A toy importer supplies chain stores, which fix their range each spring and send back what fails after the holidays. It needs a remote-controlled police robot for children of about six and up. The robot travels and turns on the floor, moves its legs as it goes, swings its arms, talks, lights up, reacts to a hand moved before its chest and replays a stored series of moves. Head, elbows and wrists are posed by hand and stay put. Children will seize a moving arm, and this must not harm the drive. Returned robots are mended at a bench with one screwdriver. Play is indoors and dry.

The maker is a toy factory with moulding, tool making, printing, sewing and assembly. Its suppliers cast, stamp, turn, blow-mould, wind springs, cut foam and populate circuit boards.

| Need | Target or limit |
|---|---|
| Volume | 100,000 a year |
| Standing height | 320 to 400 mm |
| Width, arms hanging | 260 mm at most |
| Robot, remote and cells | 1.2 kg at most |
| Travel on a hard floor | 0.15 m/s or more |
| Powered arm swing | from 15° behind plumb to 90° forward, or more |
| Load in each hand | 20 g |
| Standing, arms forward and loaded | no toppling on a 5° slope, either way |
| Play on one charge | 1 h |
| Remote | at least 25 commands, 5 m range |
| Remote's supply | two AAA cells, 10.5 x 44.5 mm each |
| Charging | 5 V, micro-USB B plug with a 10.6 x 8.5 mm grip |
| Repair | cell and main circuit reached with head, arms and legs in place |
| Safety | EN 71, EN IEC 62115, ASTM F963 |

---

**1. What the loads are**

I allow 980 g for the robot and 70 g for the remote. The worst arm case is level, with 20 g in the hand. An arm of about 84 g, taken at 75 mm, asks 0.062 N m. The load at 145 mm adds 0.028. The shoulder therefore needs 0.09 N m. On a 5° slope the feet must push 9.6 N x sin 5° = 0.84 N, plus rolling drag. A seized arm is the abuse case.

**2. Wheels in the feet, not a true walk**

A walking robot must stand on one foot. The legs are 82 mm apart and a boot reaches about 31 mm inward from its middle, so the body would have to lean at least 10 mm sideways at every step. That needs more driven joints. Instead, each boot has one motor and two tyred 24 mm wheels, with two plain idlers 72 mm ahead under the toe. Both feet together travel, opposed feet turn the robot, and feet pulsed in turn shuffle.

**3. Legs that follow without motors**

Thigh and link are both 67 mm long and form a parallelogram, which keeps the boot level. The knee hangs plumb under the hip, so both legs stay equally long in a stride. A rocker joins the thighs: one goes back as the other goes forward. Without it, both legs could lean the same way, and the body would swing forward over the feet until it met the stops. Arc slots round the link shaft stop the legs at 12° each way, about 14 mm of foot travel.

Hip and link shafts are 5 mm steel, clamped in a two-part block. With 7 N on one leg, 16.4 mm from the clamp, the hip shaft sees 115 N mm / 12.3 mm³ = 9 MPa.

**4. Foot drive**

A size 130 motor gives about 0.7 mN m at 8,900 rpm. Four stages make 59:1. At 0.9 efficiency a stage, the axle gets 0.027 N m at 150 rpm, which is 0.19 m/s and 2.2 N of push a foot. The case and lid are acetal because the steel axle runs directly in them. A stamped steel plate of about 18 g weighs each toe down and traps the idlers' pin.

**5. A shoulder that a child may seize**

The same motor with five 3:1 stages gives 243:1, so 0.7 mN m x 243 x 0.59 = 0.10 N m. Left and right gearboxes are one unit, turned half round. The output runs in two bearings about 24 mm apart.

A rigid output would let a held arm stall the motor at about 0.29 N m. I therefore let the last gear turn on the output and press its twelve face teeth into a flange. With 22 N as the teeth ride over each other, 6.1 mm radius, 38° flanks and 12° of friction for greased acetal, it slips at 22 x 6.1 x tan 50° = 0.16 N m. Dry, I expect 0.24. Both lie between need and stall. Spring force and friction must be proved on samples.

The last stage is module 0.7. At 0.24 N m its teeth carry 23 N, about 25 MPa over 4.4 mm of face. Module 0.5 would see 32 N and nearly 50 MPa, too close to acetal's strength. The stage before it is the weaker: 12 N on 2.5 mm of module 0.5, about 32 MPa, to be proved by seizing tests.

**6. Knowing where the arm is**

An encoder would report every angle, but the moves need only a repeatable start. A cam with one edge works a small switch at the plumb line, so the controller knows on which side the arm hangs. Moves are timed from that edge. The cam presses the plunger 1.6 of its 2.2 mm, beyond the latest closing point of 0.9. Driven travel is -20° to +100°. Stops lie 3° further on, where the clutch slips.

**7. Joints posed by hand**

Neck, elbows and wrists share one design: a hollow flanged spigot trapped between two shell halves. An O-ring of 1.5 mm cord in a 1.25 mm gap gives friction, and a lug meets ribs at the ends. Whether each pose stays put, also with aged rings, must be tested. A snap ball would need no ring, but its grip would fade as the plastic creeps.

**8. Supply and circuits**

Play should draw about 0.7 A. Three rechargeable AA cells would do, but weigh some 50 g more, high in the body. I choose a 1,200 mAh lithium pouch cell of 22 g. At the peak, four motors limited to 0.9 A each and the speaker draw about 4.1 A. The cell may give 6 A, and the main switch is rated for 6 A. The resettable fuse between them holds 3 A, so a peak that lasts may open it.

The charging well is 12 x 10 mm, which leaves 0.7 mm or more round the plug's grip. Two infrared emitters and one receiver behind the chest sense a hand, and the receiver also hears the remote. A black shroud with a sleeve in each window keeps the emitters' light from the receiver.

**9. Leads that cross moving joints**

No lead shows outside. The head's leads rise through the hollow neck. Each foot's pair crosses beside the hip shaft, runs down the thigh and is held between the boot halves, with slack at hip and knee. The arms need none. Each kind of lead has its own plug, so a mender can't swap kinds.

**10. The remote**

Thirty keys are one silicone mat with a carbon pill under each. The battery door hooks in at one end and has a captive screw at the other, as the toy standards ask.

**Making, at 100,000 a year**

- Shells: injection-moulded ABS halves, mostly 2 mm thick. Sides lean 2° and ribs 0.7°, so they leave the tool. Blue and grey trim is separate, which avoids painting.
- Gears, wheels, coupling and rocker: moulded acetal, which runs well greased.
- Windows and visor: moulded polycarbonate. Tyres: TPE, stretched over a ridge.
- Shafts and axles: headed steel with rolled grooves or knurls. Ballast: stamped steel, zinc plated.
- Bought: motors, switches, cell, speaker, pins, clips, O-rings, contacts and screws. One 2.6 x 8 screw serves nearly everywhere.

**Assembly and repair**

1. Build the gearboxes, then each arm from hand to shoulder, closing the shoulder on the gearbox's square.
2. Build each sole with drive, idlers and ballast. Close boot and thigh round the lead.
3. Close the hip block round shafts and rocker, then slide on the legs and fit the clips.
4. Fit windows, sensor board, tray, cell and main board into the chest from behind.
5. Lay in arms and side trims, then fit the pelvis front and the legs. Close the head round the neck.
6. Plug in all leads, the cell's last. Close the back with four screws and the pelvis with three.

Those seven screws also open it for repair. The two shells that come off carry no lead. A foot's motor still needs a soldering iron, as its lead has no plug there; one must be added.

**Check against the brief**

| Target | Verdict |
|---|---|
| Volume | not shown; cavities and cycle times to be worked out, tool output to be tested |
| Height | met, 359 mm |
| Width | met, about 230 mm |
| Mass | met by estimate, 1.05 kg; to be weighed |
| Speed | 0.19 m/s calculated; to be tested |
| Arm swing | met, -20° to +100° |
| 20 g in each hand | 0.09 of 0.10 N m; thin margin, to be tested |
| 5° slope | estimated to tip at 8° forward and 10° or more backward; to be tested |
| 1 h of play | 1.2 Ah / 0.7 A = 1.7 h; to be tested |
| Remote | 30 commands, met; range estimated at 5.7 m on weak cells, to be tested, also from behind, where a second receiver may be needed |
| AAA cells, USB plug | met: two cells take 44.5 x 21 of a 51 x 22.4 mm bay; 0.7 mm round the plug |
| Repair | met with the robot laid on its face: seven screws, then four more to reach the cell |
| Talk, lights, hand sensing, stored moves | places and leads drawn; circuits and software to be worked out |
| Safety standards | to be tested, drop tests first |

**Weak spots**

- Raised, loaded arms leave the least margin against tipping.
- Timed arm moves drift as the cell runs down, until the arm passes its edge again; the controller must allow for the cell's voltage.
- Only gear friction holds a raised arm. Whether it bears 0.09 N m is open; if not, the motor must hold it with current.
- The thumb passes the hip cap by an estimated 1 to 1.6 mm, so the shoulder's two seats are clamped without play. If samples rub, the cap must be made lower.
- No joint is sealed.

design.py (build123d, millimetres) builds the pieces and their assembly, and ends with product, the parts list, where each made piece names the folder of its shop programs. Its other words: bodies: what moves as one, the first standing still; joins: how the copies of a body hold; joints: a tree, each at 0 in the pose drawn; stops: copies that meet at the end of a range; loops: pins that close a linkage; couples: gears, screws, belts and cables; followers: pushed along until they touch; rolls: how it runs on the floor; cables: drawn only; order: each copy with the way it comes from, and how far; show: about six seconds of the product at work; along: threaded on before the wire is fixed; beside: lies by the product; yearly: how many are made in a year; spec: the ratings, loads, sizes and flows of such a product; drives: what moves each axis; tools: tool points with their payload. Part 1 of 4:

FILE: design.py
"""The robot faces -y, and +x is its own left. Paired pieces are drawn for the left side and mirrored.
Half shells are drawn on their parting plane: u across, v up, h out of the plane."""

import math
from bisect import bisect
from functools import cache
from itertools import accumulate

from build123d import *


# ---------------------------------------------------------------- skeleton and pose
HEAD_Z, SHOULDER_Z, WAIST_Z, HIP_Z, KNEE_Z = 291, 273.5, 200, 164, 97
SHOULDER_X, LEG_X, LEG_Y = 79.5, 41, 6  # the knee lies plumb under the hip, so the legs are equally long in any stride
UPPER_SLANT, UPPER_LONG, ELBOW_TILT, ELBOW_LONG = 20, 35, 4, 11.5  # the upper arm's two straights, from the plumb line
WRIST, WRIST_TILT = (-11.5, -62.5), 7  # from the elbow
ARM_POSE, WRIST_POSE = 6, 25
ARM_BACK, ARM_UP, OVERRUN = -20, 100, 3  # the driven swing, and how far beyond it the stops lie
ARM_MID = (ARM_BACK + ARM_UP) / 2
NECK_TURN, ELBOW_TURN, WRIST_TURN, STRIDE = 30, 45, 90, 12  # each way

# ---------------------------------------------------------------- mouldings and their screws
WALL, RIB, RELIEF, BEVEL = 2, 1.3, 0.8, 0.8
DRAFT, LEAN, END_DRAFT = 0.7, 2, 1  # ribs and bosses, shell sides, shell ends
PLAY = 0.2  # between mouldings that run on each other
SCREW_D, SCREW_LONG, SWITCH_SCREW_D, SWITCH_SCREW_LONG = 2.6, 8, 2, 10  # thread-forming pan heads
PILOT_D, PILOT_DEEP, CLEAR_D, POST_D, WELL_D, WELL_BORE, WELL_FLOOR = 2.05, 18, 2.9, 5.5, 8.2, 5.6, 2.8
STUB_D, STUB_H = 4.2, 1.2  # each post pilots in its well
PEG_D, PEG_HOLE = 3, 3.1  # trim is pegged and cemented
DEEP = 50  # reaches through any half shell
FRONT, SIDE, FLAT = Plane.XZ, Plane.YZ, Plane.XY  # parting planes: +h is the front half, or the outer half of the left leg

# Friction spigots of neck, elbows and wrists, named by their O-ring's bore
SMALL_RING, LARGE_RING, RING_CORD, RING_GLAND = 12, 19, 1.5, 1.25
FLANGE_FROM, FLANGE_TO, RING_AT, SPIGOT_LONG, LUG_R = 2.5, 4.5, 6.5, 9, 2

# ---------------------------------------------------------------- head, from its underside
# Rows: height, half width, front, back, fullness
HELMET = ((0, 12.5, 22, 14, 2.2), (2, 16, 26, 17.5, 2.2), (6, 20, 28.5, 21.5, 2.2), (12, 23.5, 30, 25.5, 2.2), (21, 26, 31.5, 29, 2.2), (31, 27.3, 32, 31, 2.2),
          (41, 27.3, 31, 31.5, 2.2), (49, 26, 28.5, 29.5, 2.2), (56, 22.5, 24, 25, 2.2), (62, 16.5, 17, 18, 2.1), (66, 9.5, 9.5, 10, 2), (68, 2.5, 2.5, 2.5, 2))
HELMET_SCREWS = ((-15.3, 8), (15.3, 8), (0, 58))
VISOR = ((3.8, 10.5), (5.2, 8.2), (18, 12.6, 2), (20.5, 20, 8), (21.3, 29), (19.3, 29.5), (18, 36.7, 1.2))  # right half of the window
VISOR_TABS = ((17, 34), (17, 48, 4), (7, 48, 4), (6, 38.5))
VISOR_SUNK, VISOR_BACK, VISOR_FROM = 0.5, 3.4, 15.8
CREST, CREST_PROUD, CREST_PEGS = ((4.8, 31.3), (7.2, 37), (8.7, 52), (6.4, 59)), 3.6, ((0, 41), (0, 50))
JAW = ((6, 1.8), (7.5, 5), (18.8, 9.5), (22.3, 19, 10), (23.3, 26.5))  # raised rim below the visor
CHIN_INSERT, CHIN_PEG = ((3.6, 2.2, 0.6), (2.6, 8.2, 0.6)), (0, 4.3)
BROW_VENTS = (((13.5, 43.5), (20, 46.8), (20, 48.2), (13.5, 45.2)), ((13.5, 47.2), (19, 50.3), (18.8, 51.6), (13.5, 48.9)))
TEMPLE, VENT_DEEP = ((17, 36), (18, 28), (22.5, 28), (24, 36), (23, 46), (20.5, 42)), 0.6
EAR_V, EAR_D, EAR_SEAT = 33.5, 24, 27.2
CAP_D, CAP_H, CAP_PEGS = 21, 3.3, 7  # joint caps of the legs
EYE_POSTS, EYE_H, EYES = ((-12, 43), (12, 43)), 14, ((-9, 27), (9, 27))
EYE_BOARD = ((-16, 22, 2), (16, 22, 2), (16, 47.5, 2), (-16, 47.5, 2))
SPEAKER_V, SPEAKER_Y, SPEAKER_D, SOUND_HOLE, SOUND_PITCH = 34, 23.5, 28, 2.2, 4.4

# ---------------------------------------------------------------- torso, from the waist
TORSO = ((-0.7, 38, 27.5, 29, 2.6), (10, 37.5, 29, 29.5, 2.6), (18, 38.5, 30.5, 30.5, 2.7), (26, 41.5, 33, 32, 2.7), (35, 46, 36, 33.5, 2.7), (45, 52, 39.5, 35, 2.8),
         (55, 55.5, 41.3, 35.5, 2.9), (65, 56, 41.3, 35, 3), (73, 56, 38.5, 33.5, 3), (80, 55.5, 32.5, 30, 3), (86, 53.5, 24, 23.5, 3), (90, 49, 15, 15, 3))
SHOULDER_V, NECK_V, NECK_D = SHOULDER_Z - WAIST_Z, HEAD_Z - WAIST_Z, 26.5
BARREL = ((0, 29), (21.8, 30), (21.8, 54.7), (19.8, 56.3), (0, 57))  # radius, x: the block that carries each shoulder
JOURNAL_D, NECK_BORE = 14, 6.4
ARM_STOP_FROM, ARM_STOP_TO, ARM_STOP_T = 11, 15, 2.4  # radii between which the pod's lug meets the torso's ribs
NOTCH_X, NOTCH_W, NOTCH_FROM, NOTCH_H, NOTCH_DEEP = 40.5, 12, 84.5, 9.6, 1
TORSO_SCREWS = ((-11.5, 81.5), (11.5, 81.5), (-39, 38), (39, 38))
BREASTPLATE = ((33, 66), (43, 78), (40, 82.5), (29, 82.5), (23, 85.5), (0, 76.5))  # right halves of the chest's panels
SHIELD = ((0, 28.5), (11, 28.5, 25), (22, 24.5), (29, 46, 30), (39, 58.5), (32, 67.5))
APRON = ((20.5, 3), (21, 12.5), (12, 10.3), (0, 5.8))
FLANK_RIBS = (((26.5, 14), (29.5, 14), (30.5, 31, 24), (38, 45, 24), (47, 56), (44.5, 58), (35.3, 46.5, 27), (27.5, 31.5, 27)),
              ((32, 17), (35, 17), (35.8, 29.5, 16), (45, 44.5), (42.5, 46.5), (33, 30.3, 19)))
PECTORAL = ((43, 61), (51, 72), (48, 78), (38, 66))
STUDS = ((-13, 7), (13, 7))
BACK_PLATE = ((16, 34, 3), (30, 52, 6), (34, 72, 4), (20, 76, 3))
FIN, FIN_Y, FIN_DEEP, FIN_WALL = ((7.8, 77.5, 3), (7.8, 85.5, 1.5), (22.7, 85.5, 3), (15.5, 106, 5)), 31.7, 5.5, 1.8  # right half
FIN_PEGS = ((-2.6, 82.6), (2.6, 82.6))
CORE_V, CORE_H, CORE_TILT, CORE_D, LENS_D = 46, 41.8, 11, 28, 14
CORE_DIMPLE, CORE_DIMPLE_D = (-3.4, 9.9), 3
SENSOR_V, SENSOR_PITCH, EMITTER_D, RECEIVER_D = 19.5, 15.5, 11, 13
SENSOR_H, WINDOW_FLANGE, SENSOR_POSTS = 19, 1.2, ((-18, 36), (18, 36))  # the sensor board's face
SHROUD_T, SLEEVE_T, EMITTER_L, RECEIVER_L = 1.2, 1, 10.4, 11.6
WINDOW_H = SENSOR_H + SHROUD_T
SENSOR_BOARD = ((23.5, 11, 2), (23.5, 42, 2), (7, 42, 1), (7, 49.4, 2))
TRAY_H, TRAY_POSTS, CELL_V, CELL_LEAD_V = 12, ((-31, 24), (31, 24)), 24, 31
TRAY_RESTS = ((-25.5, 9.5), (25.5, 9.5), (-25.5, 39), (25.5, 39))
CELL_L, CELL_W, CELL_T, TAPE_T = 51.5, 34, 6, 1
MAIN_Y, MAIN_POSTS = 13, ((-30, 17.6), (30, 17.6), (-30, 39.8), (30, 39.8))  # the main board's back
MAIN_BOARD = ((23, 5, 3), (33.5, 15.5, 3), (33.5, 43.6, 2))
BOARD_T, THIN_BOARD_T = 1.6, 1.2
CELL_PLUG, ARM_PLUG, HEAD_PLUG, FOOT_PLUG, SENSOR_PLUG = (20.5, 29), (13.5, 40), (0, 40), (9, 10), (-22, 29)  # sockets on the main board's back
PLUG_H, PLUG_PITCH, CELL_PITCH = 8, 2, 2.5  # JST PH, and XH for the cell
SENSOR_SOCKET, EYE_SOCKET = (0, 34), (0, 35)  # on the backs of the small boards
LEAD_D, CELL_LEAD_D = 1, 1.4  # AWG 28 and 24
SWITCH_AT, SOCKET_AT, PANEL_Y = (8, 21), (-8, 21), 27.6  # sunk panel in the back
SWITCH_H, LEVER_H = 8, 9
USB_WELL, USB_MOUTH, USB_FLOOR = (12, 10), (9.2, 4.6), 5  # takes the 10.6 x 8.5 grip of a micro-USB B plug; its floor above the board
PANEL = ((-18, 14.5, 3), (18, 14.5, 3), (18, 27.5, 3), (-18, 27.5, 3))
TRIM_FROM, TRIM_TO, TRIM_V = 12, 48, 27
WAIST_SCREWS = ((-27, -7.5), (27, -7.5))  # the pelvis's screws, through the chest's tabs
WAIST_HOLE = (17, 21)  # the leads' way down
HOOK_X, HOOK_TO, HOOK_T, SHELF_V, SHELF_T = 16.4, 27, 2.2, -0.5, 2  # chest and back each stand on a shelf in the belt, and hook under it
WAIST_BRACE = ((23, 0.3), (25.2, 0.3), (37, 9.3), (37, 11))  # from each tab to the chest's side wall

# ---------------------------------------------------------------- pelvis and hip block, from the hip axis
PELVIS = ((-20, 11, 3, 3, 2.5), (-18.5, 18.5, 9, 9.5, 3), (-15, 23.3, 16, 17.5, 3.6), (-9, 24.3, 21, 24, 4.5), (-2, 24.3, 24.5, 27.5, 4.5), (7, 24.3, 28, 30, 4.2), (14, 25.3, 29.5, 30.5, 3.6),
          (19, 28, 30, 31, 3.2), (23, 33.5, 30, 31, 2.9), (26.5, 40, 30.3, 31.3, 2.7), (30, 41.6, 31.5, 32, 2.6), (34, 41.8, 32, 32.3, 2.6), (37.5, 40.8, 30.3, 31.7, 2.6))
BELT_FROM, BELT_TO, BELT_GROOVE = 29, 35, (31.4, 32.4)
PELVIS_SCREWS = (*((u, v + WAIST_Z - HIP_Z) for u, v in WAIST_SCREWS), (0, -13))
CODPIECE = ((17.5, -13, 2), (20.5, 17, 10), (27.5, 26), (27.5, 30.2))
BADGE = ((9.3, -1.7, 2.5), (13.3, 20.3, 1), (17.3, 22.5, 1), (18.5, 27.6, 0.6))
BADGE_SHIELD = ((0, 3.5), (8, 8, 3), (7, 16, 6), (8.3, 20), (5.5, 22.5))
BADGE_PEGS = ((0, 20), (0, 5))
LINK_GAP, ROCKER_ARM, ROCKER_X, SHAFT_D, SHAFT_POINT = 17, 9.5, 28, 5, 0.6
LINK_Y, ROCKER_Y = LEG_Y - LINK_GAP, LEG_Y + ROCKER_ARM  # the body's weight lies between link and thigh, and takes up the play of both
SHAFT_PINCH, EYE_PLAY = 0.04, 0.1  # in the hip block, and in the link's eyes
BLOCK_X, BLOCK_FRONT, BLOCK_BACK, BLOCK_H, BLOCK_SCREW = 24.6, LINK_Y - 4.4, ROCKER_Y + 4.1, 7.5, (12, LEG_Y - LINK_GAP / 2)
BLOCK = ((BLOCK_X - 1.7, BLOCK_FRONT, 1), (BLOCK_X, LEG_Y - 6), (BLOCK_X, LEG_Y + 4.5), (BLOCK_X - 2.3, BLOCK_BACK, 1))  # right half; its ends follow the pelvis's sides
ROCKER_T, ROCKER_BALL, ROCKER_PIN, ROCKER_TIP = 4, 4.4, 4, 1.4
CLIP_SUNK, CLIP_WAY, SHAFT_END = 0.9, 6, 2.25  # each clip slides on in a recess under the hip's cap, and leaves the 1.2 of shaft that DIN 6799 asks
LEAD_V = 11.5  # where the foot's lead crosses from pelvis to thigh
LINK_SHAFT_L, LINK_PIN_L, LINK_HUB, LINK_W, LINK_EYE_D, GROOVE_D, CLIP_T = 100, 24, 8.6, 7, 8.6, 4, 0.7

# ---------------------------------------------------------------- arm
POD_BALL = ((0, -1), (22.8, -1), (22.5, 9, 17), (19.9, 16.3), (19.3, 18.2), (17.3, 19.2), (16.5, 21.5), (12.3, 25, 2), (0, 25))  # radius, h
POD_HOOD = ((0, -4), (24.5, -4), (23.9, 12.5, 15), (17.8, 20.3), (0, 20.3))
POD_ROOM = ((0, -2), (20.9, -2), (20.6, 8.6, 15), (17.6, 16), (14.5, 20.2), (11.5, 23), (0, 23))
HOOD_EDGE, POD_FACE, COLLAR_R = -4.5, -22.6, 19
POD_FLANGE_D, POD_FLANGE_FROM, POD_FLANGE_TO = 20, 51.3, 54.1
POD_TOP_SCREW, UPPER_PIN, UPPER_SCREW = (-8, 10), 9, 28  # the last two along the upper arm
CAP_PULL, CAP_SPAN = 60, 64  # the shoulder cap's middle, from the level, and its half angle
SHOULDER_CAP = ((-26, -6), (-12, -7), (6, -8.5, 20), (19.5, -14.5), (23, -5), (26, -4))  # along the hood, y
UPPER_D, UPPER_BEND, UPPER_WALL = 31.4, 50, 1.8
SQUARE_GRIP, UPPER_GRIP = 0.05, 0.1  # the pod's screws clamp its halves on the drive square and the upper arm, so that the hand hangs clear of the hip
# Rows: height, u from, u to, front, back, fullness
FOREARM = ((-62.5, -28.2, 5.5, 16.5, 16.5, 2.3), (-54, -27.7, 7.8, 17.3, 17.3, 2.3), (-43, -27.4, 12, 19.3, 19.3, 2.3), (-29, -28.3, 17.3, 21.5, 21.5, 2.4),
           (-18, -28.5, 19.8, 22, 22, 2.4), (-8, -25.5, 20, 21, 21, 2.4), (0, -19.5, 18.3, 18, 18, 2.2))
FOREARM_SCREWS = ((-5, -15), (-10, -46))
CROSS = ((-18.3, -54.7), (-11.3, -56), (-7, -32.3), (2, -33), (5.6, -21.3), (-3.7, -18.7), (-1, -3), (-7.2, -3), (-9.4, -16.2), (-13.6, -16.5), (-17, -29.6), (-14, -30))
ELBOW_GUARD, CUFF = ((12, -12), (25, -16), (25, -2), (15, -2)), 6
PALM = ((-27, 1.5, 11.5, 12, 12, 4), (-22, -1, 15, 13.5, 13.5, 4), (-15, -4, 15.5, 13.5, 13.5, 4), (-9, -9.5, 14.5, 13, 13, 4), (-0.3, -11, 13.5, 12.5, 12.5, 4))
PALM_WALL, PALM_SCREW = 1.6, (6, -10)
HAND_PLATE = ((4, -20), (18, -20), (18, -2), (-1, -2))
KNUCKLE, KNUCKLE_D, KNUCKLE_H = (7, -21.5), 9.4, 14.8
THUMB_PIVOT = (-16.3, -5)
THUMB = ((((-19.8, -9, 3), (-4.5, -9), (-4.5, -1.4), (-19.8, -1.4, 3)), 5.5),  # each segment with its half thickness
         (((-19, -22), (-12, -22), (-10.5, -10.5), (-12.5, -7), (-17, -7), (-19.3, -12)), 4.7),
         (((-19.8, -25, 1), (-11, -32.3, 1), (-5.5, -27, 1), (-8.5, -22, 2), (-16.5, -19, 1)), 6))
FINGER_LINE = ((7, -21.5), (6.6, -29.5), (3, -34.3), (-2.5, -36.6), (-9, -38.6), (-17.8, -38.4))  # middle line, from the knuckle
FINGER_PITCH, FINGER_T, TONGUE_T, TONGUE_W, FINGER_PULL = 6.6, 4.5, 3.4, 17, 30

# ---------------------------------------------------------------- leg
# Rows: height, y from, y to, outer side, inner side, fullness
THIGH = ((-73, -26, 26, 21, 20.5, 2.9), (-50, -27, 26, 20.3, 21, 2.9), (-36, -27, 25.3, 19.4, 20.5, 2.8), (-26, -27, 25, 18.6, 18.5, 2.8), (-18, -26.7, 25, 18, 16.2, 2.9), (-10, -26, 24.7, 17.5, 15.8, 3),
         (0, -24.5, 24, 16.9, 15.8, 3.1), (10, -21, 20.5, 15.5, 15.2, 2.9), (16, -15.7, 15, 12.5, 12.8, 2.6), (20, -8.5, 8, 7.3, 7.8, 2.2), (21.5, -2.5, 2.5, 2.5, 2.7, 2))
HIP, KNEE = (LEG_Y, 0), (LEG_Y, KNEE_Z - HIP_Z)
THIGH_SCREWS = (KNEE, (13, -14), (10.5, 10))  # the first is the knee's pivot
HIP_DISC, HIP_DISC_D, HIP_DISC_H, KNEE_DISC_D, KNEE_DISC_H = (2.5, 0), 25, 18.8, 23, 24.5
GUIDE_V, LEAD_Y = -11, -2.2  # the rib that guides link and lead, and the lead's way down the leg
KNEE_NOSE, KNEE_NOSE_H = ((-15, 78), (26.5, 78), (26.5, 105, 7), (-15, 105, 7)), 14  # the boot's knuckle inside the thigh
KNEE_CAP, KNEE_CAP_H = ((-17.6, 83.6), (-10, 83.6), (-10, 101), (-17.6, 101)), 6.7  # the rib in the knee's gap, which covers the link's eye
SHIN = ((12, -21, 46, 29.3, 29.3, 2.8), (30, -20.5, 44, 29.3, 29.3, 2.8), (45, -19.3, 40, 27.8, 27.8, 2.8), (60, -19, 35, 25.8, 25.8, 2.8), (74, -20.3, 30.5, 23, 23, 2.8),
        (81, -21, 29, 21.5, 21.5, 2.8), (85, -17.5, 28, 20.5, 20.5, 2.8))
FOOT = ((7, -60, 50, 31.3, 31.3, (2.9, 5)), (14, -59.3, 49.5, 31, 31, (2.9, 5)), (22, -55.5, 47, 29.5, 29.5, (2.8, 4.4)), (30, -48.5, 41, 26.5, 26.5, (2.7, 3.4)),
        (38, -38, 34, 22, 22, (2.6, 2.8)), (44, -26, 27, 16.5, 16.5, (2.5, 2.5)), (48.5, -12, 18, 9, 9, (2.4, 2.4)))
CALF_RIBS = (((13.5, 80), (10.5, 72, 20), (0, 61), (3, 60), (14, 69, 20), (19, 80)), ((19.5, 73), (12.5, 60.5, 20), (0, 53), (3, 50.5), (15.5, 56, 20), (23, 71.5)))  # on the side of each shin
BOOT_SCREWS = ((-9, 63), (25, 61))
ANKLE, ANKLE_D, ANKLE_H = (16, 24), 26, 32.5
SHIN_BARS = ((71, 77, 8.7, 8.7), (61.8, 67.6, 8.7, 8.7), (48, 58.3, 5.5, 8.2))  # from, to, half width below and above
SHIN_PLATE_Y, SHIN_PLATE_T = -15.6, 1.3
SOLE_Z, SOLE_T, SOLE_TOP = 2, 1.6, FOOT[0][0]
SOLE_SCREWS = ((23.5, -28), (20.3, 42))
WHEEL_Y, WHEEL_X, WHEEL_D, WHEEL_W, RIM_D, AXLE_D, TYRE_STRETCH = 26, 22.1, 24, 5, 19, 3, 0.025
IDLER_Y, IDLER_X, IDLER_D, IDLER_W, IDLER_PIN_L = -46, 13, 16, 4, 36  # as far forward as the toe allows, to carry the raised arms
BALLAST, BALLAST_T, BALLAST_HOLE = ((9, -56, 4), (9, -31, 2), (18.5, -31, 2), (18.5, -17, 2)), 2.5, 3.2
BALLAST_SCREWS = ((-10, -24), (10, -24), (0, -50.5))  # on both sides of the idlers' pin

# ---------------------------------------------------------------- drives
MOTOR_D, MOTOR_FLATS, MOTOR_L, MOTOR_BOSS, MOTOR_SHAFT = 20.1, 15.1, 25, 6.1, 2
STRAP_PITCH, STRAP_T = 21.4, 1.8
MODULE, COARSE, SHIFT, BACKLASH = 0.5, 0.7, 0.35, 0.05
PIN_D, GEAR_BORE, AXLE_PLAY = 2, 2.1, 0.15
PINION_PRESS, GEAR_PRESS = 0.02, 0.08  # on the motor shaft's plain diameter, under its knurl; on the crests of the axle's knurls
CASE_FLOOR, CASE_WALL, LID_T, LID_STUB = 1.6, 1.3, 1.8, 0.8
# Gear trains from the output back to the motor: wheel, pinion, module, direction to the pinion's axis
ARM_TRAIN = ((30, 10, COARSE, 250), (30, 10, MODULE, 345), (30, 10, MODULE, 165), (30, 10, MODULE, 345), (30, 10, MODULE, 25))
ARM_LEVELS = (17.4, 13.7, 10.7, 7.6, 4.6, 3.8)  # each gear's underside above the motor's face
ARM_BOX_X, ARM_BOX_H, ARM_STRAP, ARM_PIN_L = 18, 25.4, 90, 24
ARM_LID_SCREWS = ((12.5, 7.5), (-14.5, -1.5), (14.2, -23))
ARM_WHEEL_W, ARM_PINION_W, LAST_PINION_W, CLUTCH_GEAR_W, MOTOR_PINION_W = 2.5, 3.5, 6, 4.4, 3.5
STEM_D, STEM_FROM, CLUTCH_D, DOGS, DOG_H, SQUARE, SQUARE_KEY, SQUARE_TO, SQUARE_TAPER = 6, 5.8, 16, 12, 1, 7, 3.9, 44, 0.55
BEARING_D, CUP_D, CUP_FLOOR, CUP_SEAT_H, BEARING_PLAY = 10, 9.4, 1.6, 5, 0.1  # the output runs in the lid and, by its spring cup, in the case's floor
SPRING_Z, SPRING_D, SPRING_WIRE, SPRING_COILS, SPRING_FREE = 7.4, 9, 1, 4, 13.7  # 22 N on ramps of 38 degrees: the clutch slips at 0.16 N m greased and 0.24 dry, and the motor gives 0.29
CAM_FROM, CAM_T, CAM_SOCKET, CAM_R, CAM_LIFT, CAM_NOSE, CAM_DWELL = 29.1, 4, 1, 6.6, 1.7, 1.5, 90
HOME_AT, HOME_PITCH, HOME_T, HOME_TOP = (1.5, -12.8), 6.5, 5.8, 3.8
PLUNGER_D, PLUNGER_TIP, HOME_TRIP, HOME_TRAVEL = 1.6, 6.1, 0.6, 2.2  # the cam presses it 1.6: 0.7 past the latest trip, and 0.6 short of its end
FOOT_TRAIN = ((28, 10, MODULE, 172), (26, 10, MODULE, 180), (26, 10, MODULE, 135), (28, 9, MODULE, 55))
FOOT_LEVELS = (10.4, 7.8, 5.2, 2.6, 2)
FOOT_BOX_X, FOOT_BOX_H, FOOT_STRAP, FOOT_PIN_L = 3, 14.4, 20, 14
FOOT_LID_SCREWS = ((-3, 15.5), (-29.5, -2))
FOOT_WHEEL_W, FOOT_PINION_W = 2, 3
FOOT_LUGS, FOOT_LUG_W, FOOT_LUG_T, TUBE_LUG = (12.5, -37.5), 8, 2.8, (7, -17)
PIN_FROM, PIN_BOSS = 1.2, 3.8

REMOTE_AT, REMOTE_SEAM, REMOTE_H, REMOTE_WALL = (150, -20), 14, 23, 1.8
REMOTE = ((12.5, -11, 10), (26, -26, 20), (74, -40, 11), (50, 9, 35), (49, 36.5, 16), (17, 34.5, 60))  # right half
CLUSTER, CLUSTER_KEY_D, KEY_TOP, KEY_PLAY, MAT_T = (31.5, 18), 8.6, 25.5, 0.25, 1
SECTOR_KEY = ((0, 7.9, 6), (3.6, 5.8, 0.8), (7, 9.9, 1.1), (0, 14.2, 10))  # right half, from the cluster's middle
# Keys of the right half: middle, width, height
KEYS = ((8, 27, 13.4, 7.6), (6.6, 17.5, 10.6, 7), (6.3, 8, 10, 7.4), (6.6, -2.8, 10.6, 6.4),
        (21.5, 1.5, 8.4, 7.8), (31.7, -0.3, 8.4, 7.8), (41.9, 2, 8.4, 7.8), (21.7, -8.3, 8.4, 7.8), (32, -10, 8.4, 7.8), (42.8, -7.8, 8.4, 7.8))
REMOTE_SCREWS = ((-19.3, 29), (19.3, 29), (-50, -18), (50, -18))
REMOTE_BOARD = ((15, -7.5, 3), (20, -15.3, 5), (54, -23, 3), (54, -13, 6), (47.3, 2, 10), (46, 27, 8), (36, 32.3, 8), (16, 32.3), (13, 31.6))
REMOTE_MAT = ((15.5, -7.3, 3), (17.2, -14.1, 4), (46.5, -15.8, 2), (49, -11, 2), (47.6, 5, 10), (46, 27, 8), (36, 32.6, 8), (16, 32.6), (3.5, 32.2), (2.5, 31.5))
WEB_OUT, WEB_T, WEB_TOP, PILL_D, PILL_T, KEY_TRAVEL = 0.85, 0.55, 3.4, 3, 0.5, 1
BAY_Y, BAY_L, BAY_W, BAY_H, AAA_L, AAA_D, AAA_PITCH = 10, 51, 22.4, 12.3, 44.3, 10.3, 11
DOOR_T, DOOR_END, DOOR_SCREW, DOOR_BOSS_H, DOOR_WEB = 1.5, -34, (31.8, 0), 4, 1.4
DOOR = ((27, -12.6, 1), (27, -5.3, 1), (37, -5.3, 4.8), (37, 5.3, 4.8), (27, 5.3, 1), (27, 12.6, 1), (-27, 12.6, 1), (-27, 7, 1), (DOOR_END, 7, 1), (DOOR_END, -7, 1), (-27, -7, 1), (-27, -12.6, 1))
DOOR_HOOK_L, DOOR_HOOK_W, NECK_L, SCREW_NECK_D, CAPTIVE_HOLE = 2.5, 9, 2.6, 1.9, 2.1  # the door's screw cuts its way through the hole once, and its neck then turns in it
CONTACT_T, CONTACT_W, TAB_W, LAMP_Y = 0.4, 9, 2.2, 31.7


# ================================================================ shapes that many pieces share
def tan(angle):
    return math.tan(math.radians(angle))


def polar(radius, angle, start=(0, 0)):
    return start[0] + radius * math.cos(math.radians(angle)), start[1] + radius * math.sin(math.radians(angle))


def flipped(corners):
    return tuple((-c[0], *c[1:]) for c in reversed(corners))


def both(corners):
    """A whole outline from its right half."""
    return (*corners, *(c for c in flipped(corners) if c[0]))


def rectangle(u0, u1, v0, v1, radius=0):
    return (u0, v0, radius), (u1, v0, radius), (u1, v1, radius), (u0, v1, radius)


def outline(corners, grow=0):
    """A closed outline through corners (u, v, radius), grown outward."""
    spots = [Vector(*c[:2]) for c in corners]
    way = math.copysign(1, sum(a.cross(b).Z for a, b in zip(spots, spots[1:] + spots[:1])))
    ends = []
    for k, corner in enumerate(corners):
        a, b = (spots[k] - spots[k - 1]).normalized(), (spots[(k + 1) % len(spots)] - spots[k]).normalized()
        turn = math.atan2(a.cross(b).Z, a.dot(b))
        tip = spots[k] + Vector(a.Y + b.Y, -a.X - b.X) * (way * grow / (1 + a.dot(b)))
        if len(corner) > 2 and corner[2]:
            radius = max(corner[2] + math.copysign(1, turn * way) * grow, 0.1)
            leg = radius * math.tan(abs(turn) / 2)
            ends.append((tip - a * leg, tip + (b - a).normalized() * radius * (1 / math.cos(turn / 2) - 1), tip + b * leg))
        else:
            ends.append((tip,))
    edges = []
    for here, there in zip(ends, ends[1:] + ends[:1]):
        if len(here) > 1:
            edges.append(Edge.make_three_point_arc(*here))
        edges.append(Edge.make_line(here[-1], there[0]))
    return Wire(edges)


def hull(circles, grow=0):
    """The belt line round circles (u, v, radius)."""
    outmost = [max(circles, key=lambda c: c[0] * math.cos(t) + c[1] * math.sin(t) + c[2]) for t in (math.radians(k + 0.5) for k in range(360))]
    ring = [c for c, before in zip(outmost, outmost[-1:] + outmost) if c != before]
    leaves = [math.degrees(math.atan2(b[1] - a[1], b[0] - a[0]) - math.acos((a[2] - b[2]) / math.dist(a[:2], b[:2]))) for a, b in zip(ring, ring[1:] + ring[:1])]
    edges = []
    for k, (here, there) in enumerate(zip(ring, ring[1:] + ring[:1])):
        span = (leaves[k] - leaves[k - 1]) % 360
        edges.append(Edge.make_three_point_arc(*(polar(here[2] + grow, leaves[k - 1] + span * f, here) for f in (0, 0.5, 1))))
        edges.append(Edge.make_line(polar(here[2] + grow, leaves[k], here), polar(there[2] + grow, leaves[k], there)))
    return Wire(edges)


def slab(corners, h0, h1, at=FRONT, draft=DRAFT, grow=0, line=outline):
    """A drafted extrusion: the outline at h0, growing by the draft on its way to h1."""
    return Solid.make_loft([line(corners, grow + more).moved(at.location * Pos(0, 0, h)) for h, more in ((h0, 0), (h1, abs(h1 - h0) * tan(draft)))], ruled=True)


def peg(spot, d, h0, h1, at=FRONT, draft=DRAFT):
    """A drafted cylinder: d across at h0, growing by the draft on its way to h1."""
    foot, long = Plane(at.from_local_coords((*spot, h0)), at.x_dir + at.y_dir * 0.7, at.z_dir * (h1 - h0)), abs(h1 - h0)
    return Solid.make_cone(d / 2, d / 2 + long * tan(draft), long, foot) if draft else Solid.make_cylinder(d / 2, long, foot)


def spun(corners, at=Plane.XY, grow=0, turn=0, angle=360):
    """Corners (radius, height) revolved about the plane's normal."""
    face = Face(outline(corners, grow))
    if grow:
        face = Face(outline(both(corners), grow)).split(Plane.YZ)
    return Solid.revolve(face.moved(Rot(0, 0, turn) * Rot(90, 0, 0)), angle, Axis.Z).moved(at.location)


def along(spot, angle, at=FRONT):
    """A plane whose normal lies in the parting plane, at an angle from its u; its own y points out of the parting plane."""
    normal = at.x_dir * math.cos(math.radians(angle)) + at.y_dir * math.sin(math.radians(angle))
    return Plane(at.from_local_coords(spot), at.z_dir.cross(normal), normal)


def centred(rows):
    return tuple((v, -w, w, *rest) for v, w, *rest in rows)


@cache
def eased(rows):
    """Close rows on curves that pass through the given ones and never overshoot them."""
    flat = [(*r[:5], *(r[5] if isinstance(r[5], tuple) else (r[5], r[5]))) for r in rows]
    steps = [math.hypot(b[0] - a[0], max(abs(q - p) for p, q in zip(a[1:5], b[1:5]))) for a, b in zip(flat, flat[1:])]
    rates = [[(q - p) / h for p, q in zip(a, b)] for a, b, h in zip(flat, flat[1:], steps)]
    slopes = [rates[0], *([2 * p * q / (p + q) if p * q > 0 else 0 for p, q in zip(a, b)] for a, b in zip(rates, rates[1:])), rates[-1]]
    out = []
    for k, h in enumerate(steps):
        for t in (i / round(h * 5) for i in range(round(h * 5))):
            out.append([(1 + 2 * t) * (1 - t) ** 2 * a + t * (1 - t) ** 2 * h * p + t * t * (3 - 2 * t) * b + t * t * (t - 1) * h * q for a, b, p, q in zip(flat[k], flat[k + 1], slopes[k], slopes[k + 1])])
    return [*out, list(flat[-1])]


def row_at(rows, v):
    return min(eased(rows), key=lambda r: abs(r[0] - v))


@cache
def stations(rows, wall, ends):
    """Evenly spaced rows of the surface that lies a wall's thickness inside the given one."""
    close = eased(rows)
    low, high = (close[k][0] + way * max(wall, 0) * (end == "shut") for k, way, end in zip((0, -1), (1, -1), ends))
    if wall:
        inner, pick = [], min if wall > 0 else max
        for r in ([low, *row_at(rows, low)[1:]], *(r for r in close if low + 0.02 < r[0] < high - 0.02), [high, *row_at(rows, high)[1:]]):
            near = [(q, math.copysign(math.sqrt(wall ** 2 - (q[0] - r[0]) ** 2), wall)) for q in close if abs(q[0] - r[0]) < abs(wall)]
            inner.append([r[0], *(way * pick(way * q[i] - t for q, t in near) for i, way in ((1, -1), (2, 1), (3, 1), (4, 1))), *r[5:]])
        close = [r for r in inner if min((r[2] - r[1]) / 2, r[3], r[4]) > 1.5]
        for k, way, end in zip((0, len(close) + 1), (-1, 1), ends):
            if end != "shut" and wall > 0:
                last = close[min(k, len(close) - 1)]
                close.insert(k, [last[0] + way * 7, *last[1:]])
    run = [0, *accumulate(math.hypot(b[0] - a[0], max(abs(q - p) for p, q in zip(a[1:5], b[1:5]))) for a, b in zip(close, close[1:]))]
    count, out = min(max(round(run[-1] / 3.6), 10), 26), []
    for s in (run[-1] * k / count for k in range(count + 1)):
        k = min(bisect(run, s), len(run) - 1)
        out.append([p + (q - p) * (s - run[k - 1]) / (run[k] - run[k - 1]) for p, q in zip(close[k - 1], close[k])])
    return out


def arch(row, side, past=0, lean=LEAN):
    """Points (u, h) over one half of a section, which is a superellipse that leans in by the draft."""
    _, u0, u1, front, back, n0, n1 = row
    middle, half, high = (u0 + u1) / 2, (u1 - u0) / 2, front if side > 0 else back
    inward = min(tan(lean) * high, 0.5 * half)
    fine = []
    for k in range(201):
        c, s, power = math.cos(k * math.pi / 200), math.sin(k * math.pi / 200) * (0 < k < 200), 2 / (n1 if k < 100 else n0)
        fine.append((middle + (half - inward * s ** power) * math.copysign(abs(c) ** power, c), high * s ** power))
    if past:
        fine = [(u1 + past * inward / high, -past), *fine, (u0 - past * inward / high, -past)]
    run = [0, *accumulate(math.dist(a, b) for a, b in zip(fine, fine[1:]))]
    spots = []
    for s in (run[-1] * k / 16 for k in range(17)):
        k = min(bisect(run, s), len(run) - 1)
        spots.append([p + (q - p) * (s - run[k - 1]) / (run[k] - run[k - 1]) for p, q in zip(fine[k - 1], fine[k])])
    return [(u, side * h) for u, h in spots], [(-inward / math.hypot(inward, high) * run[-1] / 16, side * way * high / math.hypot(inward, high) * run[-1] / 16) for way in (1, -1)]


@cache
def body(rows, side, wall=0, ends=("shut", "shut"), cant=0, leg=False):
    """A smooth loft through rows, a wall's thickness inside them: the half on one side of the parting plane and a little past it, or all of it if side is 0.
    An end is "shut" or "open", both with draft, or "flat": open and square. cant tilts the lower end."""
    at, laid, wires = SIDE if leg else FRONT, stations(rows, wall, ends), []
    for k, row in enumerate(laid):
        t = (row[0] - laid[0][0]) / (laid[-1][0] - laid[0][0])
        shear = tan(END_DRAFT) * ((1 - t) * (ends[0] != "flat") - t * (ends[1] != "flat")) * side
        before, after = laid[max(k - 1, 0)], laid[min(k + 1, len(laid) - 1)]
        steep = min(math.hypot(1, max(abs(after[i] - before[i]) for i in (1, 2)) / (after[0] - before[0])), 2)
        tilt, middle = -tan(cant) * (1 - t), (row[1] + row[2]) / 2
        edges = []
        for way in (side,) if side else (1, -1):
            spots, tangents = arch(row, way, (0.5 + 0.2 * max(wall, -1.5)) * abs(side), LEAN * steep)
            points = [Vector(u, row[0] + shear * h + tilt * (u - middle), h) for u, h in spots]
            edges.append(Edge.make_spline(points, [Vector(u, shear * h + tilt * u, h) for u, h in tangents], parameters=list(range(17)), scale=False))
        wires.append(Wire([*edges, Edge.make_line(points[-1], points[0])] if side else edges).moved(at.location))
    return Solid.make_loft(wires)


def depth(rows, spot, side=1, wall=0):
    """How far the loft's surface, or one a wall's thickness inside it, stands from the parting plane over a spot."""
    laid, h = stations(rows, wall, ("shut", "shut")), 0
    for _ in range(2):
        v = spot[1] - tan(END_DRAFT) * h * (1 - 2 * (spot[1] - laid[0][0]) / (laid[-1][0] - laid[0][0]))
        k = min(max(bisect([r[0] for r in laid], v), 1), len(laid) - 1)
        _, u0, u1, front, back, n0, n1 = (p + (q - p) * (v - laid[k - 1][0]) / (laid[k][0] - laid[k - 1][0]) for p, q in zip(laid[k - 1], laid[k]))
        high, across, n = front if side > 0 else back, abs(spot[0] - (u0 + u1) / 2), n1 if 2 * spot[0] > u0 + u1 else n0
        steep = min(math.hypot(1, max(abs(laid[k][i] - laid[k - 1][i]) for i in (1, 2)) / (laid[k][0] - laid[k - 1][0])), 2)
        h = high * bisect(range(999), -across, key=lambda t: -((u1 - u0) / 2 - tan(LEAN * steep) * high * t / 1000) * (1 - (t / 1000) ** n) ** (1 / n)) / 1000
    return h


def bevelled(rows, corners, proud, side=1, bevel=BEVEL, at=FRONT):
    """A prism whose sides are bevelled where they cross from the loft's surface to one that stands proud of it, or sunk."""
    wires, way = [], math.copysign(1, proud)
    for grow, level, h in ((1.3, None, 2), (1, max(-proud, 0) + 0.3, 0), (-1, -max(proud, 0) - 0.3, 0), (-1.3, None, DEEP)):
        edges = [[edge @ (k / 6) for k in range(7)] for edge in outline(corners, way * grow * bevel).edges()]
        wires.append(Wire([Edge.make_spline([at.from_local_coords((p.X, p.Y, side * (h or depth(rows, (p.X, p.Y), side, level)))) for p in spots], parameters=list(range(7))) for spots in edges]))
    return Solid.make_loft(wires, ruled=True)


def panels(rows, outlines, proud=RELIEF, side=1, bevel=BEVEL):
    """Raised panels with bevelled edges."""
    return [s for corners in outlines for s in (body(rows, side, -proud) & bevelled(rows, corners, proud, side, bevel)).solids()]


def sides(outlines):
    return [way(corners) for corners in outlines for way in (tuple, flipped)]


def plates(skin, outlines, side=1, start=3):
    """The parts of a slightly larger loft that lie within outlines: raised panels."""
    return [s for corners in outlines for s in (skin & slab(corners, side * start, side * DEEP, draft=-DRAFT)).solids()]


def grooves(floor, outlines, side=1, start=8):
    """What lies within outlines and outside a slightly smaller loft: sunk panels."""
    return [s for corners in outlines for s in (slab(corners, side * start, side * DEEP) - floor).solids()]


def post(spot, top=0, side=1, at=FRONT, root=DEEP):
    """A screw post with its pilot hole, from its top to the wall."""
    return peg(spot, POST_D, side * top, side * root, at) - peg(spot, PILOT_D, side * top, side * min(top + PILOT_DEEP, root), at, -0.6)


def stub(spot, top=0, high=STUB_H, at=FRONT, side=1):
    """The post's pilot, with a lead-in outside."""
    r, hole = STUB_D / 2, PILOT_D / 2
    return spun(((hole, 0), (r, 0), (r, high - 0.3), (r - 0.2, high), (hole, high)), Plane(at.from_local_coords((*spot, side * top)), z_dir=at.z_dir * -side))


def bosses(spots, side, at=FRONT):
    """Posts in the front half, wells in the back."""
    return [post(s, at=at) if side > 0 else peg(s, WELL_D, 0, -DEEP, at) for s in spots]


def well_hole(spot, at=FRONT):
    seat, hole, bore = STUB_D / 2 + 0.08, CLEAR_D / 2, WELL_BORE / 2
    corners = (0, -1), (seat, -1), (seat, STUB_H), (hole, STUB_H), (hole, WELL_FLOOR), (bore, WELL_FLOOR), (bore + DEEP * tan(DRAFT), DEEP), (0, DEEP)
    return spun(corners, Plane(at.from_local_coords(spot), z_dir=-at.z_dir), turn=35)


def kept(side):
    return Keep.TOP if side > 0 else Keep.BOTTOM


def fastened(spots, side, at=FRONT):
    """Finishes a half shell: trims it at the parting plane, and gives it the posts' pilots or the wells' holes."""
    split(bisect_by=at, keep=kept(side))
    if side > 0:
        add([stub(s, at=at) for s in spots])
    else:
        add([well_hole(s, at) for s in spots], mode=Mode.SUBTRACT)


def seat_r(ring):
    return ring / 2 + RING_GLAND


def lug_r(ring):
    return seat_r(ring) + 3.4


def spigot_bore(ring):
    return ring - 3.2


def stop_lug(ring, at, angle, root=LUG_R + 0.1):
    return slab(((*polar(lug_r(ring), angle), LUG_R), (*polar(seat_r(ring) + 0.4, angle), root)), FLANGE_FROM + 0.25, FLANGE_TO - 0.25, at, 0, line=hull)


def spigot(ring, at, side):
    """Journal, flange and O-ring groove; the plane lies in the housing's outer face and looks into it."""
    journal, flange, groove, lip = seat_r(ring) - PLAY / 2, seat_r(ring) + 2.2, ring / 2, RING_CORD * 2 / 3
    return spun(((0, -1.5), (journal, -1.5), (journal, FLANGE_FROM - 0.1), (flange, FLANGE_FROM + 0.1), (flange, FLANGE_TO - 0.1), (journal, FLANGE_TO + 0.1), (journal, RING_AT - lip - 0.1),
                 (groove, RING_AT - lip), (groove, RING_AT + lip), (journal, RING_AT + lip + 0.1), (journal, SPIGOT_LONG - 0.5), (journal - 0.5, SPIGOT_LONG - 0.1), (0, SPIGOT_LONG + 0.3)), at, turn=-70 * side)


def seat_ribs(ring, at, side, turn):
    """In the housing: the wall that the O-ring rubs in, and the ribs that stop the lug."""
    plan = Plane(at.origin, at.x_dir, at.y_dir)  # u across, -v into the housing
    ribs = [slab(rectangle(-DEEP, DEEP, -RING_AT - 0.9, -RING_AT + 0.9), -side, side * DEEP, plan)]
    u, h = polar(lug_r(ring), turn)
    stops = [(u, h + LUG_R)] if turn < 90 else [(way * h, LUG_R) for way in (1, -1) if side > 0]
    return ribs + [slab(rectangle(u - RIB / 2, u + RIB / 2, -RING_AT, -1), side * top, side * DEEP, plan) for u, top in stops]


def seat_hole(ring, at):
    return peg((0, 0), 2 * seat_r(ring), -2, SPIGOT_LONG, at, 0)


def keyed_square(across, turn):
    """The shoulder's drive square on its corner; the corner at turn is cut off, so it fits one way only."""
    far = across / math.sqrt(2)
    flat = SQUARE_KEY + (across - SQUARE) / 2
    return [*(polar(way * (far - flat), turn + 90, polar(flat, turn)) for way in (-1, 1)), *(polar(far, turn + a) for a in (90, 180, 270))]


def lead_in(spot, d, h, way, at, size=0.6):
    """A countersink in the mouth of a bore; way is the side of h that is open."""
    return peg(spot, d - 0.1, h - way * size, h + way * 0.05, at, 45)


def mirrored(left):
    with BuildPart() as right:
        add(left)
        mirror(about=Plane.YZ, mode=Mode.REPLACE)
    return right.part


# ================================================================ head
HEAD_ROWS, TORSO_ROWS, PELVIS_ROWS = centred(HELMET), centred(TORSO), centred(PELVIS)
NECK_SEAT = along((0, 0), 90)
EAR_PLANES = along((EAR_SEAT, EAR_V), 0), along((-EAR_SEAT, EAR_V), 180)
SOUND_HOLES = tuple((SOUND_PITCH * (i + j / 2), SPEAKER_V + SOUND_PITCH * j * math.sqrt(0.75)) for i in range(-2, 3) for j in range(-2, 3) if abs(i + j) <= 2)


def ear_holes(more=0):
    return [peg((u, 0), PEG_HOLE + more, -4, 3, at, 0) for at in EAR_PLANES for u in (-CAP_PEGS, CAP_PEGS)]


def helmet(side):
    spots = [(u, v) for u, v in (*CREST_PEGS, CHIN_PEG)]
    with BuildPart() as half:
        add(body(HEAD_ROWS, side))
        add([spun(((0, -6), (EAR_D / 2 + 0.3, -6), (EAR_D / 2 - 0.3, -0.05), (0, 0.55)), at, turn=-90 * side) for at in EAR_PLANES])  # seats of the ear discs
        inside = [*(peg(s, POST_D if side > 0 else WELL_D, 0, side * DEEP) for s in HELMET_SCREWS), *seat_ribs(SMALL_RING, NECK_SEAT, side, NECK_TURN)]
        if side > 0:
            add(panels(HEAD_ROWS, [both(JAW)], bevel=0.6))
            floor = body(HEAD_ROWS, side, VENT_DEEP)
            add(grooves(floor, sides(BROW_VENTS), start=4), mode=Mode.SUBTRACT)
            add([bevelled(HEAD_ROWS, corners, -VENT_DEEP, bevel=0.5) - floor for corners in sides([TEMPLE])], mode=Mode.SUBTRACT)
            inside += [post(s, EYE_H) for s in EYE_POSTS]
        else:
            inside.append(spun(((SPEAKER_D / 2 + 0.2, SPEAKER_Y - 2.5), (SPEAKER_D / 2 + 1.3, SPEAKER_Y - 2.5), (SPEAKER_D / 2 + 1.6, 40), (SPEAKER_D / 2 - 1.6, 40), (SPEAKER_D / 2 - 1.2, SPEAKER_Y),
                                (SPEAKER_D / 2 + 0.1, SPEAKER_Y)), Plane((0, 0, SPEAKER_V), z_dir=(0, 1, 0))))  # speaker seat
        add(body(HEAD_ROWS, side, WALL) - inside, mode=Mode.SUBTRACT)
        add([seat_hole(SMALL_RING, NECK_SEAT), *ear_holes()], mode=Mode.SUBTRACT)
        if side > 0:
            add([slab(both(VISOR), 6, DEEP, draft=-DRAFT, grow=0.2), *(peg(s, PEG_HOLE, depth(HEAD_ROWS, s) - 4, DEEP, draft=0) for s in spots)], mode=Mode.SUBTRACT)
            add([peg(s, PILOT_D, 0, depth(HEAD_ROWS, s) - 5, draft=-0.6) for s in HELMET_SCREWS], mode=Mode.SUBTRACT)
        else:
            add([peg(s, SOUND_HOLE, -SPEAKER_Y, -DEEP, draft=0) for s in SOUND_HOLES], mode=Mode.SUBTRACT)
        fastened(HELMET_SCREWS, side)
    return half.part


def make_helmet_front():
    return helmet(1)


def make_helmet_back():
    return helmet(-1)


def make_visor():
    with BuildPart() as visor:
        add(body(HEAD_ROWS, 1, VISOR_SUNK) & slab(both(VISOR), VISOR_FROM, DEEP, draft=-DRAFT, grow=-0.07))
        add(body(HEAD_ROWS, 1, WALL + 0.1) & slab(both(VISOR_TABS), 6, DEEP, draft=-DRAFT))  # tabs inside the helmet
        sleeves = [peg(s, POST_D + 2.6, EYE_H, DEEP) for s in EYE_POSTS]  # the eye board clamps these
        add(body(HEAD_ROWS, 1, VISOR_BACK) - sleeves, mode=Mode.SUBTRACT)
        add([peg(s, POST_D + 0.2, EYE_H - 1, DEEP) for s in EYE_POSTS], mode=Mode.SUBTRACT)
    return visor.part


def trim_pegs(rows, spots, proud):
    return [peg(s, PEG_D, depth(rows, s) + proud, depth(rows, s) - WALL - 0.2, draft=0) for s in spots]


def make_crest():
    with BuildPart() as crest:
        add(body(HEAD_ROWS, 1, -CREST_PROUD) & slab(both(CREST), 16, 38, draft=-3, grow=0.6))
        add(body(HEAD_ROWS, 1, -0.05), mode=Mode.SUBTRACT)
        dents = [rectangle(u - 0.7, u + 0.7, 54.3, 56.8) for u in (-2.6, 0, 2.6)]
        add(grooves(body(HEAD_ROWS, 1, 0.6 - CREST_PROUD), [*dents, rectangle(-10, 10, 36.8, 38)], start=20), mode=Mode.SUBTRACT)
        add(trim_pegs(HEAD_ROWS, CREST_PEGS, 1.5))
    return crest.part

def make_chin_insert():
    with BuildPart() as insert:
        add(body(HEAD_ROWS, 1, -RELIEF - 1.2) & slab(both(CHIN_INSERT), 24, 34, draft=-2, grow=0.2))
        add(body(HEAD_ROWS, 1, -RELIEF - 0.05), mode=Mode.SUBTRACT)
        add(peg(CHIN_PEG, PEG_D, depth(HEAD_ROWS, CHIN_PEG) + 1.6, depth(HEAD_ROWS, CHIN_PEG) - 1, draft=0) & body(HEAD_ROWS, 1, -RELIEF - 0.6))
    return insert.part


def disc_cap(d):
    r = d / 2
    with BuildPart() as cap:
        with BuildSketch(Plane.XZ):  # dished, with a ring and a button on its face
            Polygon((r, 0), (r - 0.2, 1.3), (r - 2, CAP_H - 0.3), (r * 0.62, CAP_H), (r * 0.57, CAP_H - 0.5), (r * 0.4, CAP_H - 0.5), (r * 0.35, CAP_H), (0, CAP_H),
                    (0, CAP_H - 1.5), (r - 2.3, CAP_H - 1.7), (r - 1.4, 0), align=None)
        revolve(axis=Axis.Z)
        with BuildSketch(Plane.XY.offset(CAP_H - 1.2)), GridLocations(2 * CAP_PEGS, 1, 2, 1):
            Circle(PEG_D / 2)
        extrude(amount=-CAP_H - 1)
        chamfer(cap.edges().group_by(Axis.Z)[0], 0.3)
    return cap.part


def make_ear_disc():
    return disc_cap(EAR_D)


def make_joint_cap():
    return disc_cap(CAP_D)


# ================================================================ torso
def axes(train):
    """Where a train's gears stand, from the output to the motor."""
    return list(accumulate(train, lambda spot, stage: polar((stage[0] + stage[1]) * stage[2] / 2, stage[3], spot), initial=(0, 0)))


def strap_posts(train, angle):
    return [polar(way * STRAP_PITCH / 2, angle, axes(train)[-1]) for way in (1, -1)]


def case_circles(train, strap, screws):
    """The circles that a gear case's inside is drawn round."""
    wheels = [(round(u, 6), round(v, 6), module * (teeth / 2 + 0.55) + 0.45) for (u, v), (teeth, _, module, _) in zip(axes(train), train)]
    return tuple(dict.fromkeys((*wheels, (*axes(train)[-1], MOTOR_BOSS), *((*s, POST_D / 2 - CASE_WALL + 0.6) for s in (*strap_posts(train, strap), *screws)))))


ARM_CASE, FOOT_CASE = case_circles(ARM_TRAIN, ARM_STRAP, ARM_LID_SCREWS), case_circles(FOOT_TRAIN, FOOT_STRAP, FOOT_LID_SCREWS)
SHOULDER_AXES = along((0, SHOULDER_V), 0), along((0, SHOULDER_V), 180)
NECK_AXIS = along((0, NECK_V), 90)
CORE = Plane((0, -CORE_H, CORE_V), (1, 0, 0), (0, -1, -tan(CORE_TILT)))
WINDOWS = ((-SENSOR_PITCH, SENSOR_V), EMITTER_D), ((0, SENSOR_V), RECEIVER_D), ((SENSOR_PITCH, SENSOR_V), EMITTER_D)
TRIM_SLOT = along((row_at(TORSO_ROWS, TRIM_V)[2], TRIM_V), -25)  # square to the flank


def gearbox_plane(way):
    return Plane((way * ARM_BOX_X, 0, SHOULDER_V), (0, way, 0), (way, 0, 0))


def cradles(side):
    """Ribs that take the shoulder gearboxes and keep them from sliding"""
    ribs = []
    for way in (1, -1):
        circles = (*ARM_CASE, *((side * way * 30, v, r) for _, v, r in ARM_CASE))
        nest = slab(circles, 0, ARM_BOX_H, gearbox_plane(way), grow=CASE_WALL + 0.1, line=hull)
        ribs += [s for x in (5, ARM_BOX_H - 4) for s in (slab(rectangle(way * (ARM_BOX_X + x) - RIB / 2, way * (ARM_BOX_X + x) + RIB / 2, 44.5, 100), 0, side * DEEP) - nest).solids()]
        if side * way > 0:
            for x, top in ((ARM_BOX_X - RIB / 2 - 0.2, 7), (ARM_BOX_X + ARM_BOX_H + LID_T + RIB / 2 + 0.2, 10.5)):
                ribs.append(slab(rectangle(way * x - RIB / 2, way * x + RIB / 2, 57, 66), side * top, side * DEEP))
    return ribs


def arm_stops(side):
    """The ribs that each pod's lug meets: the back's end the swing up, and the chest's the swing back"""
    top = SHOULDER_V + ARM_STOP_FROM * tan(DRAFT)
    return [slab(rectangle(*sorted((way * (POD_FLANGE_FROM + 0.3), way * BARREL[3][1])), top - ARM_STOP_T, top), side * ARM_STOP_FROM, side * DEEP) for way in (1, -1)]


HOOK_TOP = SHELF_V - SHELF_T - 0.15


def waist_hook(side):
    """It hangs from the end of the waist hole, and reaches under the belt's shelf"""
    leg = slab(rectangle(-HOOK_X, HOOK_X, HOOK_TOP - HOOK_T, 0.8), side * WAIST_HOLE[1], side * HOOK_TO, draft=-DRAFT)
    return leg - slab(rectangle(-DEEP, DEEP, HOOK_TOP, 5), side * (WAIST_HOLE[1] + HOOK_T), side * DEEP)


def trim_slots(more=0):
    slot = Solid.make_loft([outline(((-3.1 - more, 0), (-3 - more, -2.6 - more), (3 + more, -2.6 - more), (3.1 + more, 0), (3 + more, 2.6 + more), (-3 - more, 2.6 + more))).moved(TRIM_SLOT.location * Pos(0, 0, h)) for h in (-3, 2)], True)
    return [slot, slot.mirror(Plane.YZ)]


def waist_hole(side, more=0):
    return slab(rectangle(-WAIST_HOLE[0] - more, WAIST_HOLE[0] + more, -3, 3), -side, side * (WAIST_HOLE[1] + more), draft=-DRAFT)


def torso_skin(side):
    neck = spun(((0, -6), (NECK_D / 2 + 0.5, -6), (NECK_D / 2, -0.6), (0, -0.05)), NECK_AXIS, turn=-90 * side)
    return body(TORSO_ROWS, side) + [neck, *(spun(BARREL, at, turn=-90 * side) for at in SHOULDER_AXES)]


def torso_room(side, wall=WALL):
    return body(TORSO_ROWS, side, wall) + [peg((0, 0), NECK_BORE - 0.4 + 2 * (WALL - wall), -5, SPIGOT_LONG + 1, NECK_AXIS, 0), *(spun(BARREL, at, -1.15 * wall, -90 * side) for at in SHOULDER_AXES)]


def torso_openings(side, more=0):
    return [*(peg((0, 0), JOURNAL_D + PLAY + 2 * more, 52, 59, at, 0) for at in SHOULDER_AXES), *trim_slots(more), waist_hole(side, more)]


def barrel_notches(side):
    """The square recess in the top of each shoulder block; toward the seam it ends in a blunt step."""
    notches = [slab(rectangle(way * NOTCH_X - NOTCH_W / 2, way * NOTCH_X + NOTCH_W / 2, NOTCH_FROM, SHOULDER_V + BARREL[1][0]), side * NOTCH_H, side * 30) for way in (1, -1)]
    return [notch - peg((0, 0), 2 * (BARREL[1][0] - NOTCH_DEEP), 25, 55, at, 0) - body(TORSO_ROWS, side, -0.2) for notch, at in zip(notches, SHOULDER_AXES)]


def make_chest():
    with BuildPart() as chest:
        add(torso_skin(1))
        add(barrel_notches(1), mode=Mode.SUBTRACT)
        add(panels(TORSO_ROWS, [both(SHIELD), both(APRON), *sides([*FLANK_RIBS, PECTORAL])]))
        add(panels(TORSO_ROWS, [both(BREASTPLATE)], 1.7 * RELIEF))
        add([spun(((0, -8), (CORE_D / 2 + 3.6, -8), (CORE_D / 2 + 1.6, 0, 0.6), (0, 0)), CORE), *(peg(s, 3.4, depth(TORSO_ROWS, s) - 1, depth(TORSO_ROWS, s) + 1.5, draft=-12) for s in STUDS)])
        add([slab(((u + 5.5, 0.6), (u - 5.5, 0.6), (u - 5.5, v - 5.5, 5.4), (u + 5.5, v - 5.5, 5.4)), -1, WALL, draft=-DRAFT) for u, v in WAIST_SCREWS])  # tabs into the pelvis
        baffles = [peg(s, d + 2.4, WINDOW_H + WINDOW_FLANGE, DEEP) for s, d in WINDOWS]
        ribs = [*(slab(corners, 0, DEEP) for corners in sides([WAIST_BRACE])), *(slab(rectangle(u - RIB / 2, u + RIB / 2, v - 2, v + 2), TRAY_H, DEEP) for u, v in TRAY_RESTS), *cradles(1), *arm_stops(1)]
        add(torso_room(1) - [*bosses(TORSO_SCREWS, 1), *ribs, *baffles, *(post(s, SENSOR_H) for s in SENSOR_POSTS), *(post(s, TRAY_H) for s in TRAY_POSTS)], mode=Mode.SUBTRACT)
        seat = spun(((0, -1), (CORE_D / 2 + 0.05, -1), (CORE_D / 2 + 0.8, 2), (0, 2)), CORE)
        add([*torso_openings(1), seat, peg((0, CORE_V), CORE_D - 7, 30, DEEP, draft=-DRAFT), *(peg(s, d + 0.4, SENSOR_H, DEEP, draft=-DRAFT) for s, d in WINDOWS),
             *(peg(s, POST_D + 0.2, -2, 3, draft=0) for s in WAIST_SCREWS)], mode=Mode.SUBTRACT)
        add(waist_hook(1))
        fastened(TORSO_SCREWS, 1)
        back_collar = slab(rectangle(-12, 12, NECK_V - 3, NECK_V + 0.15), 0, -12)  # the neck's spigot is all on the chest, so the back comes off under the head
        add(spigot(SMALL_RING, NECK_AXIS, 1) + stop_lug(SMALL_RING, NECK_AXIS, 0) - back_collar)
        add(slab(((0, 0, NECK_BORE / 2), (0, -12, NECK_BORE / 2 + 0.2)), -5, SPIGOT_LONG + 1, NECK_AXIS, 0, line=hull), mode=Mode.SUBTRACT)  # the head's leads are laid in from behind
    return chest.part


def panel_pocket(grow=0):
    return slab(PANEL, grow - PANEL_Y, -DEEP, draft=3, grow=grow)


def usb_well(grow=0):
    (u, v), (wide, high) = SOCKET_AT, USB_WELL
    return slab(rectangle(u - wide / 2, u + wide / 2, v - high / 2, v + high / 2, 1.5), grow - MAIN_Y - USB_FLOOR, -PANEL_Y - 0.5, draft=LEAN, grow=grow)


def make_back():
    """The robot's back, which carries no lead"""
    with BuildPart() as back:
        add(torso_skin(-1))
        add(barrel_notches(-1), mode=Mode.SUBTRACT)
        add(panels(TORSO_ROWS, [both(BACK_PLATE)], side=-1))
        add([peg(s, POST_D, FIN_WALL - FIN_Y - FIN_DEEP, -20) for s in FIN_PEGS])
        add(torso_room(-1) - [*bosses(TORSO_SCREWS, -1), *cradles(-1), *arm_stops(-1), panel_pocket(1.4), usb_well(1.4)], mode=Mode.SUBTRACT)
        (u, v), (p, q), (wide, high) = SWITCH_AT, SOCKET_AT, USB_MOUTH
        add([*torso_openings(-1), panel_pocket(), usb_well(), *(peg(s, PEG_HOLE, 0.7 - FIN_Y + 2, -DEEP, draft=0) for s in FIN_PEGS)], mode=Mode.SUBTRACT)
        add([slab(rectangle(u - 4.5, u + 4.5, v - 2, v + 2), -25, -30), slab(rectangle(p - wide / 2, p + wide / 2, q - high / 2, q + high / 2, 1), -MAIN_Y, -PANEL_Y)], mode=Mode.SUBTRACT)  # for the lever, and the socket's shell
        add(waist_hook(-1))
        fastened(TORSO_SCREWS, -1)
    return back.part


def fin_bulk(wall=0):
    with BuildPart() as bulk:
        with BuildSketch(FRONT.offset(wall - FIN_Y)):
            add(Face(outline(both(FIN), -wall)))
        extrude(amount=-FIN_DEEP, taper=LEAN)
        fillet(bulk.edges().group_by(Axis.Y)[-1], 2.4 - wall)
    return bulk.part
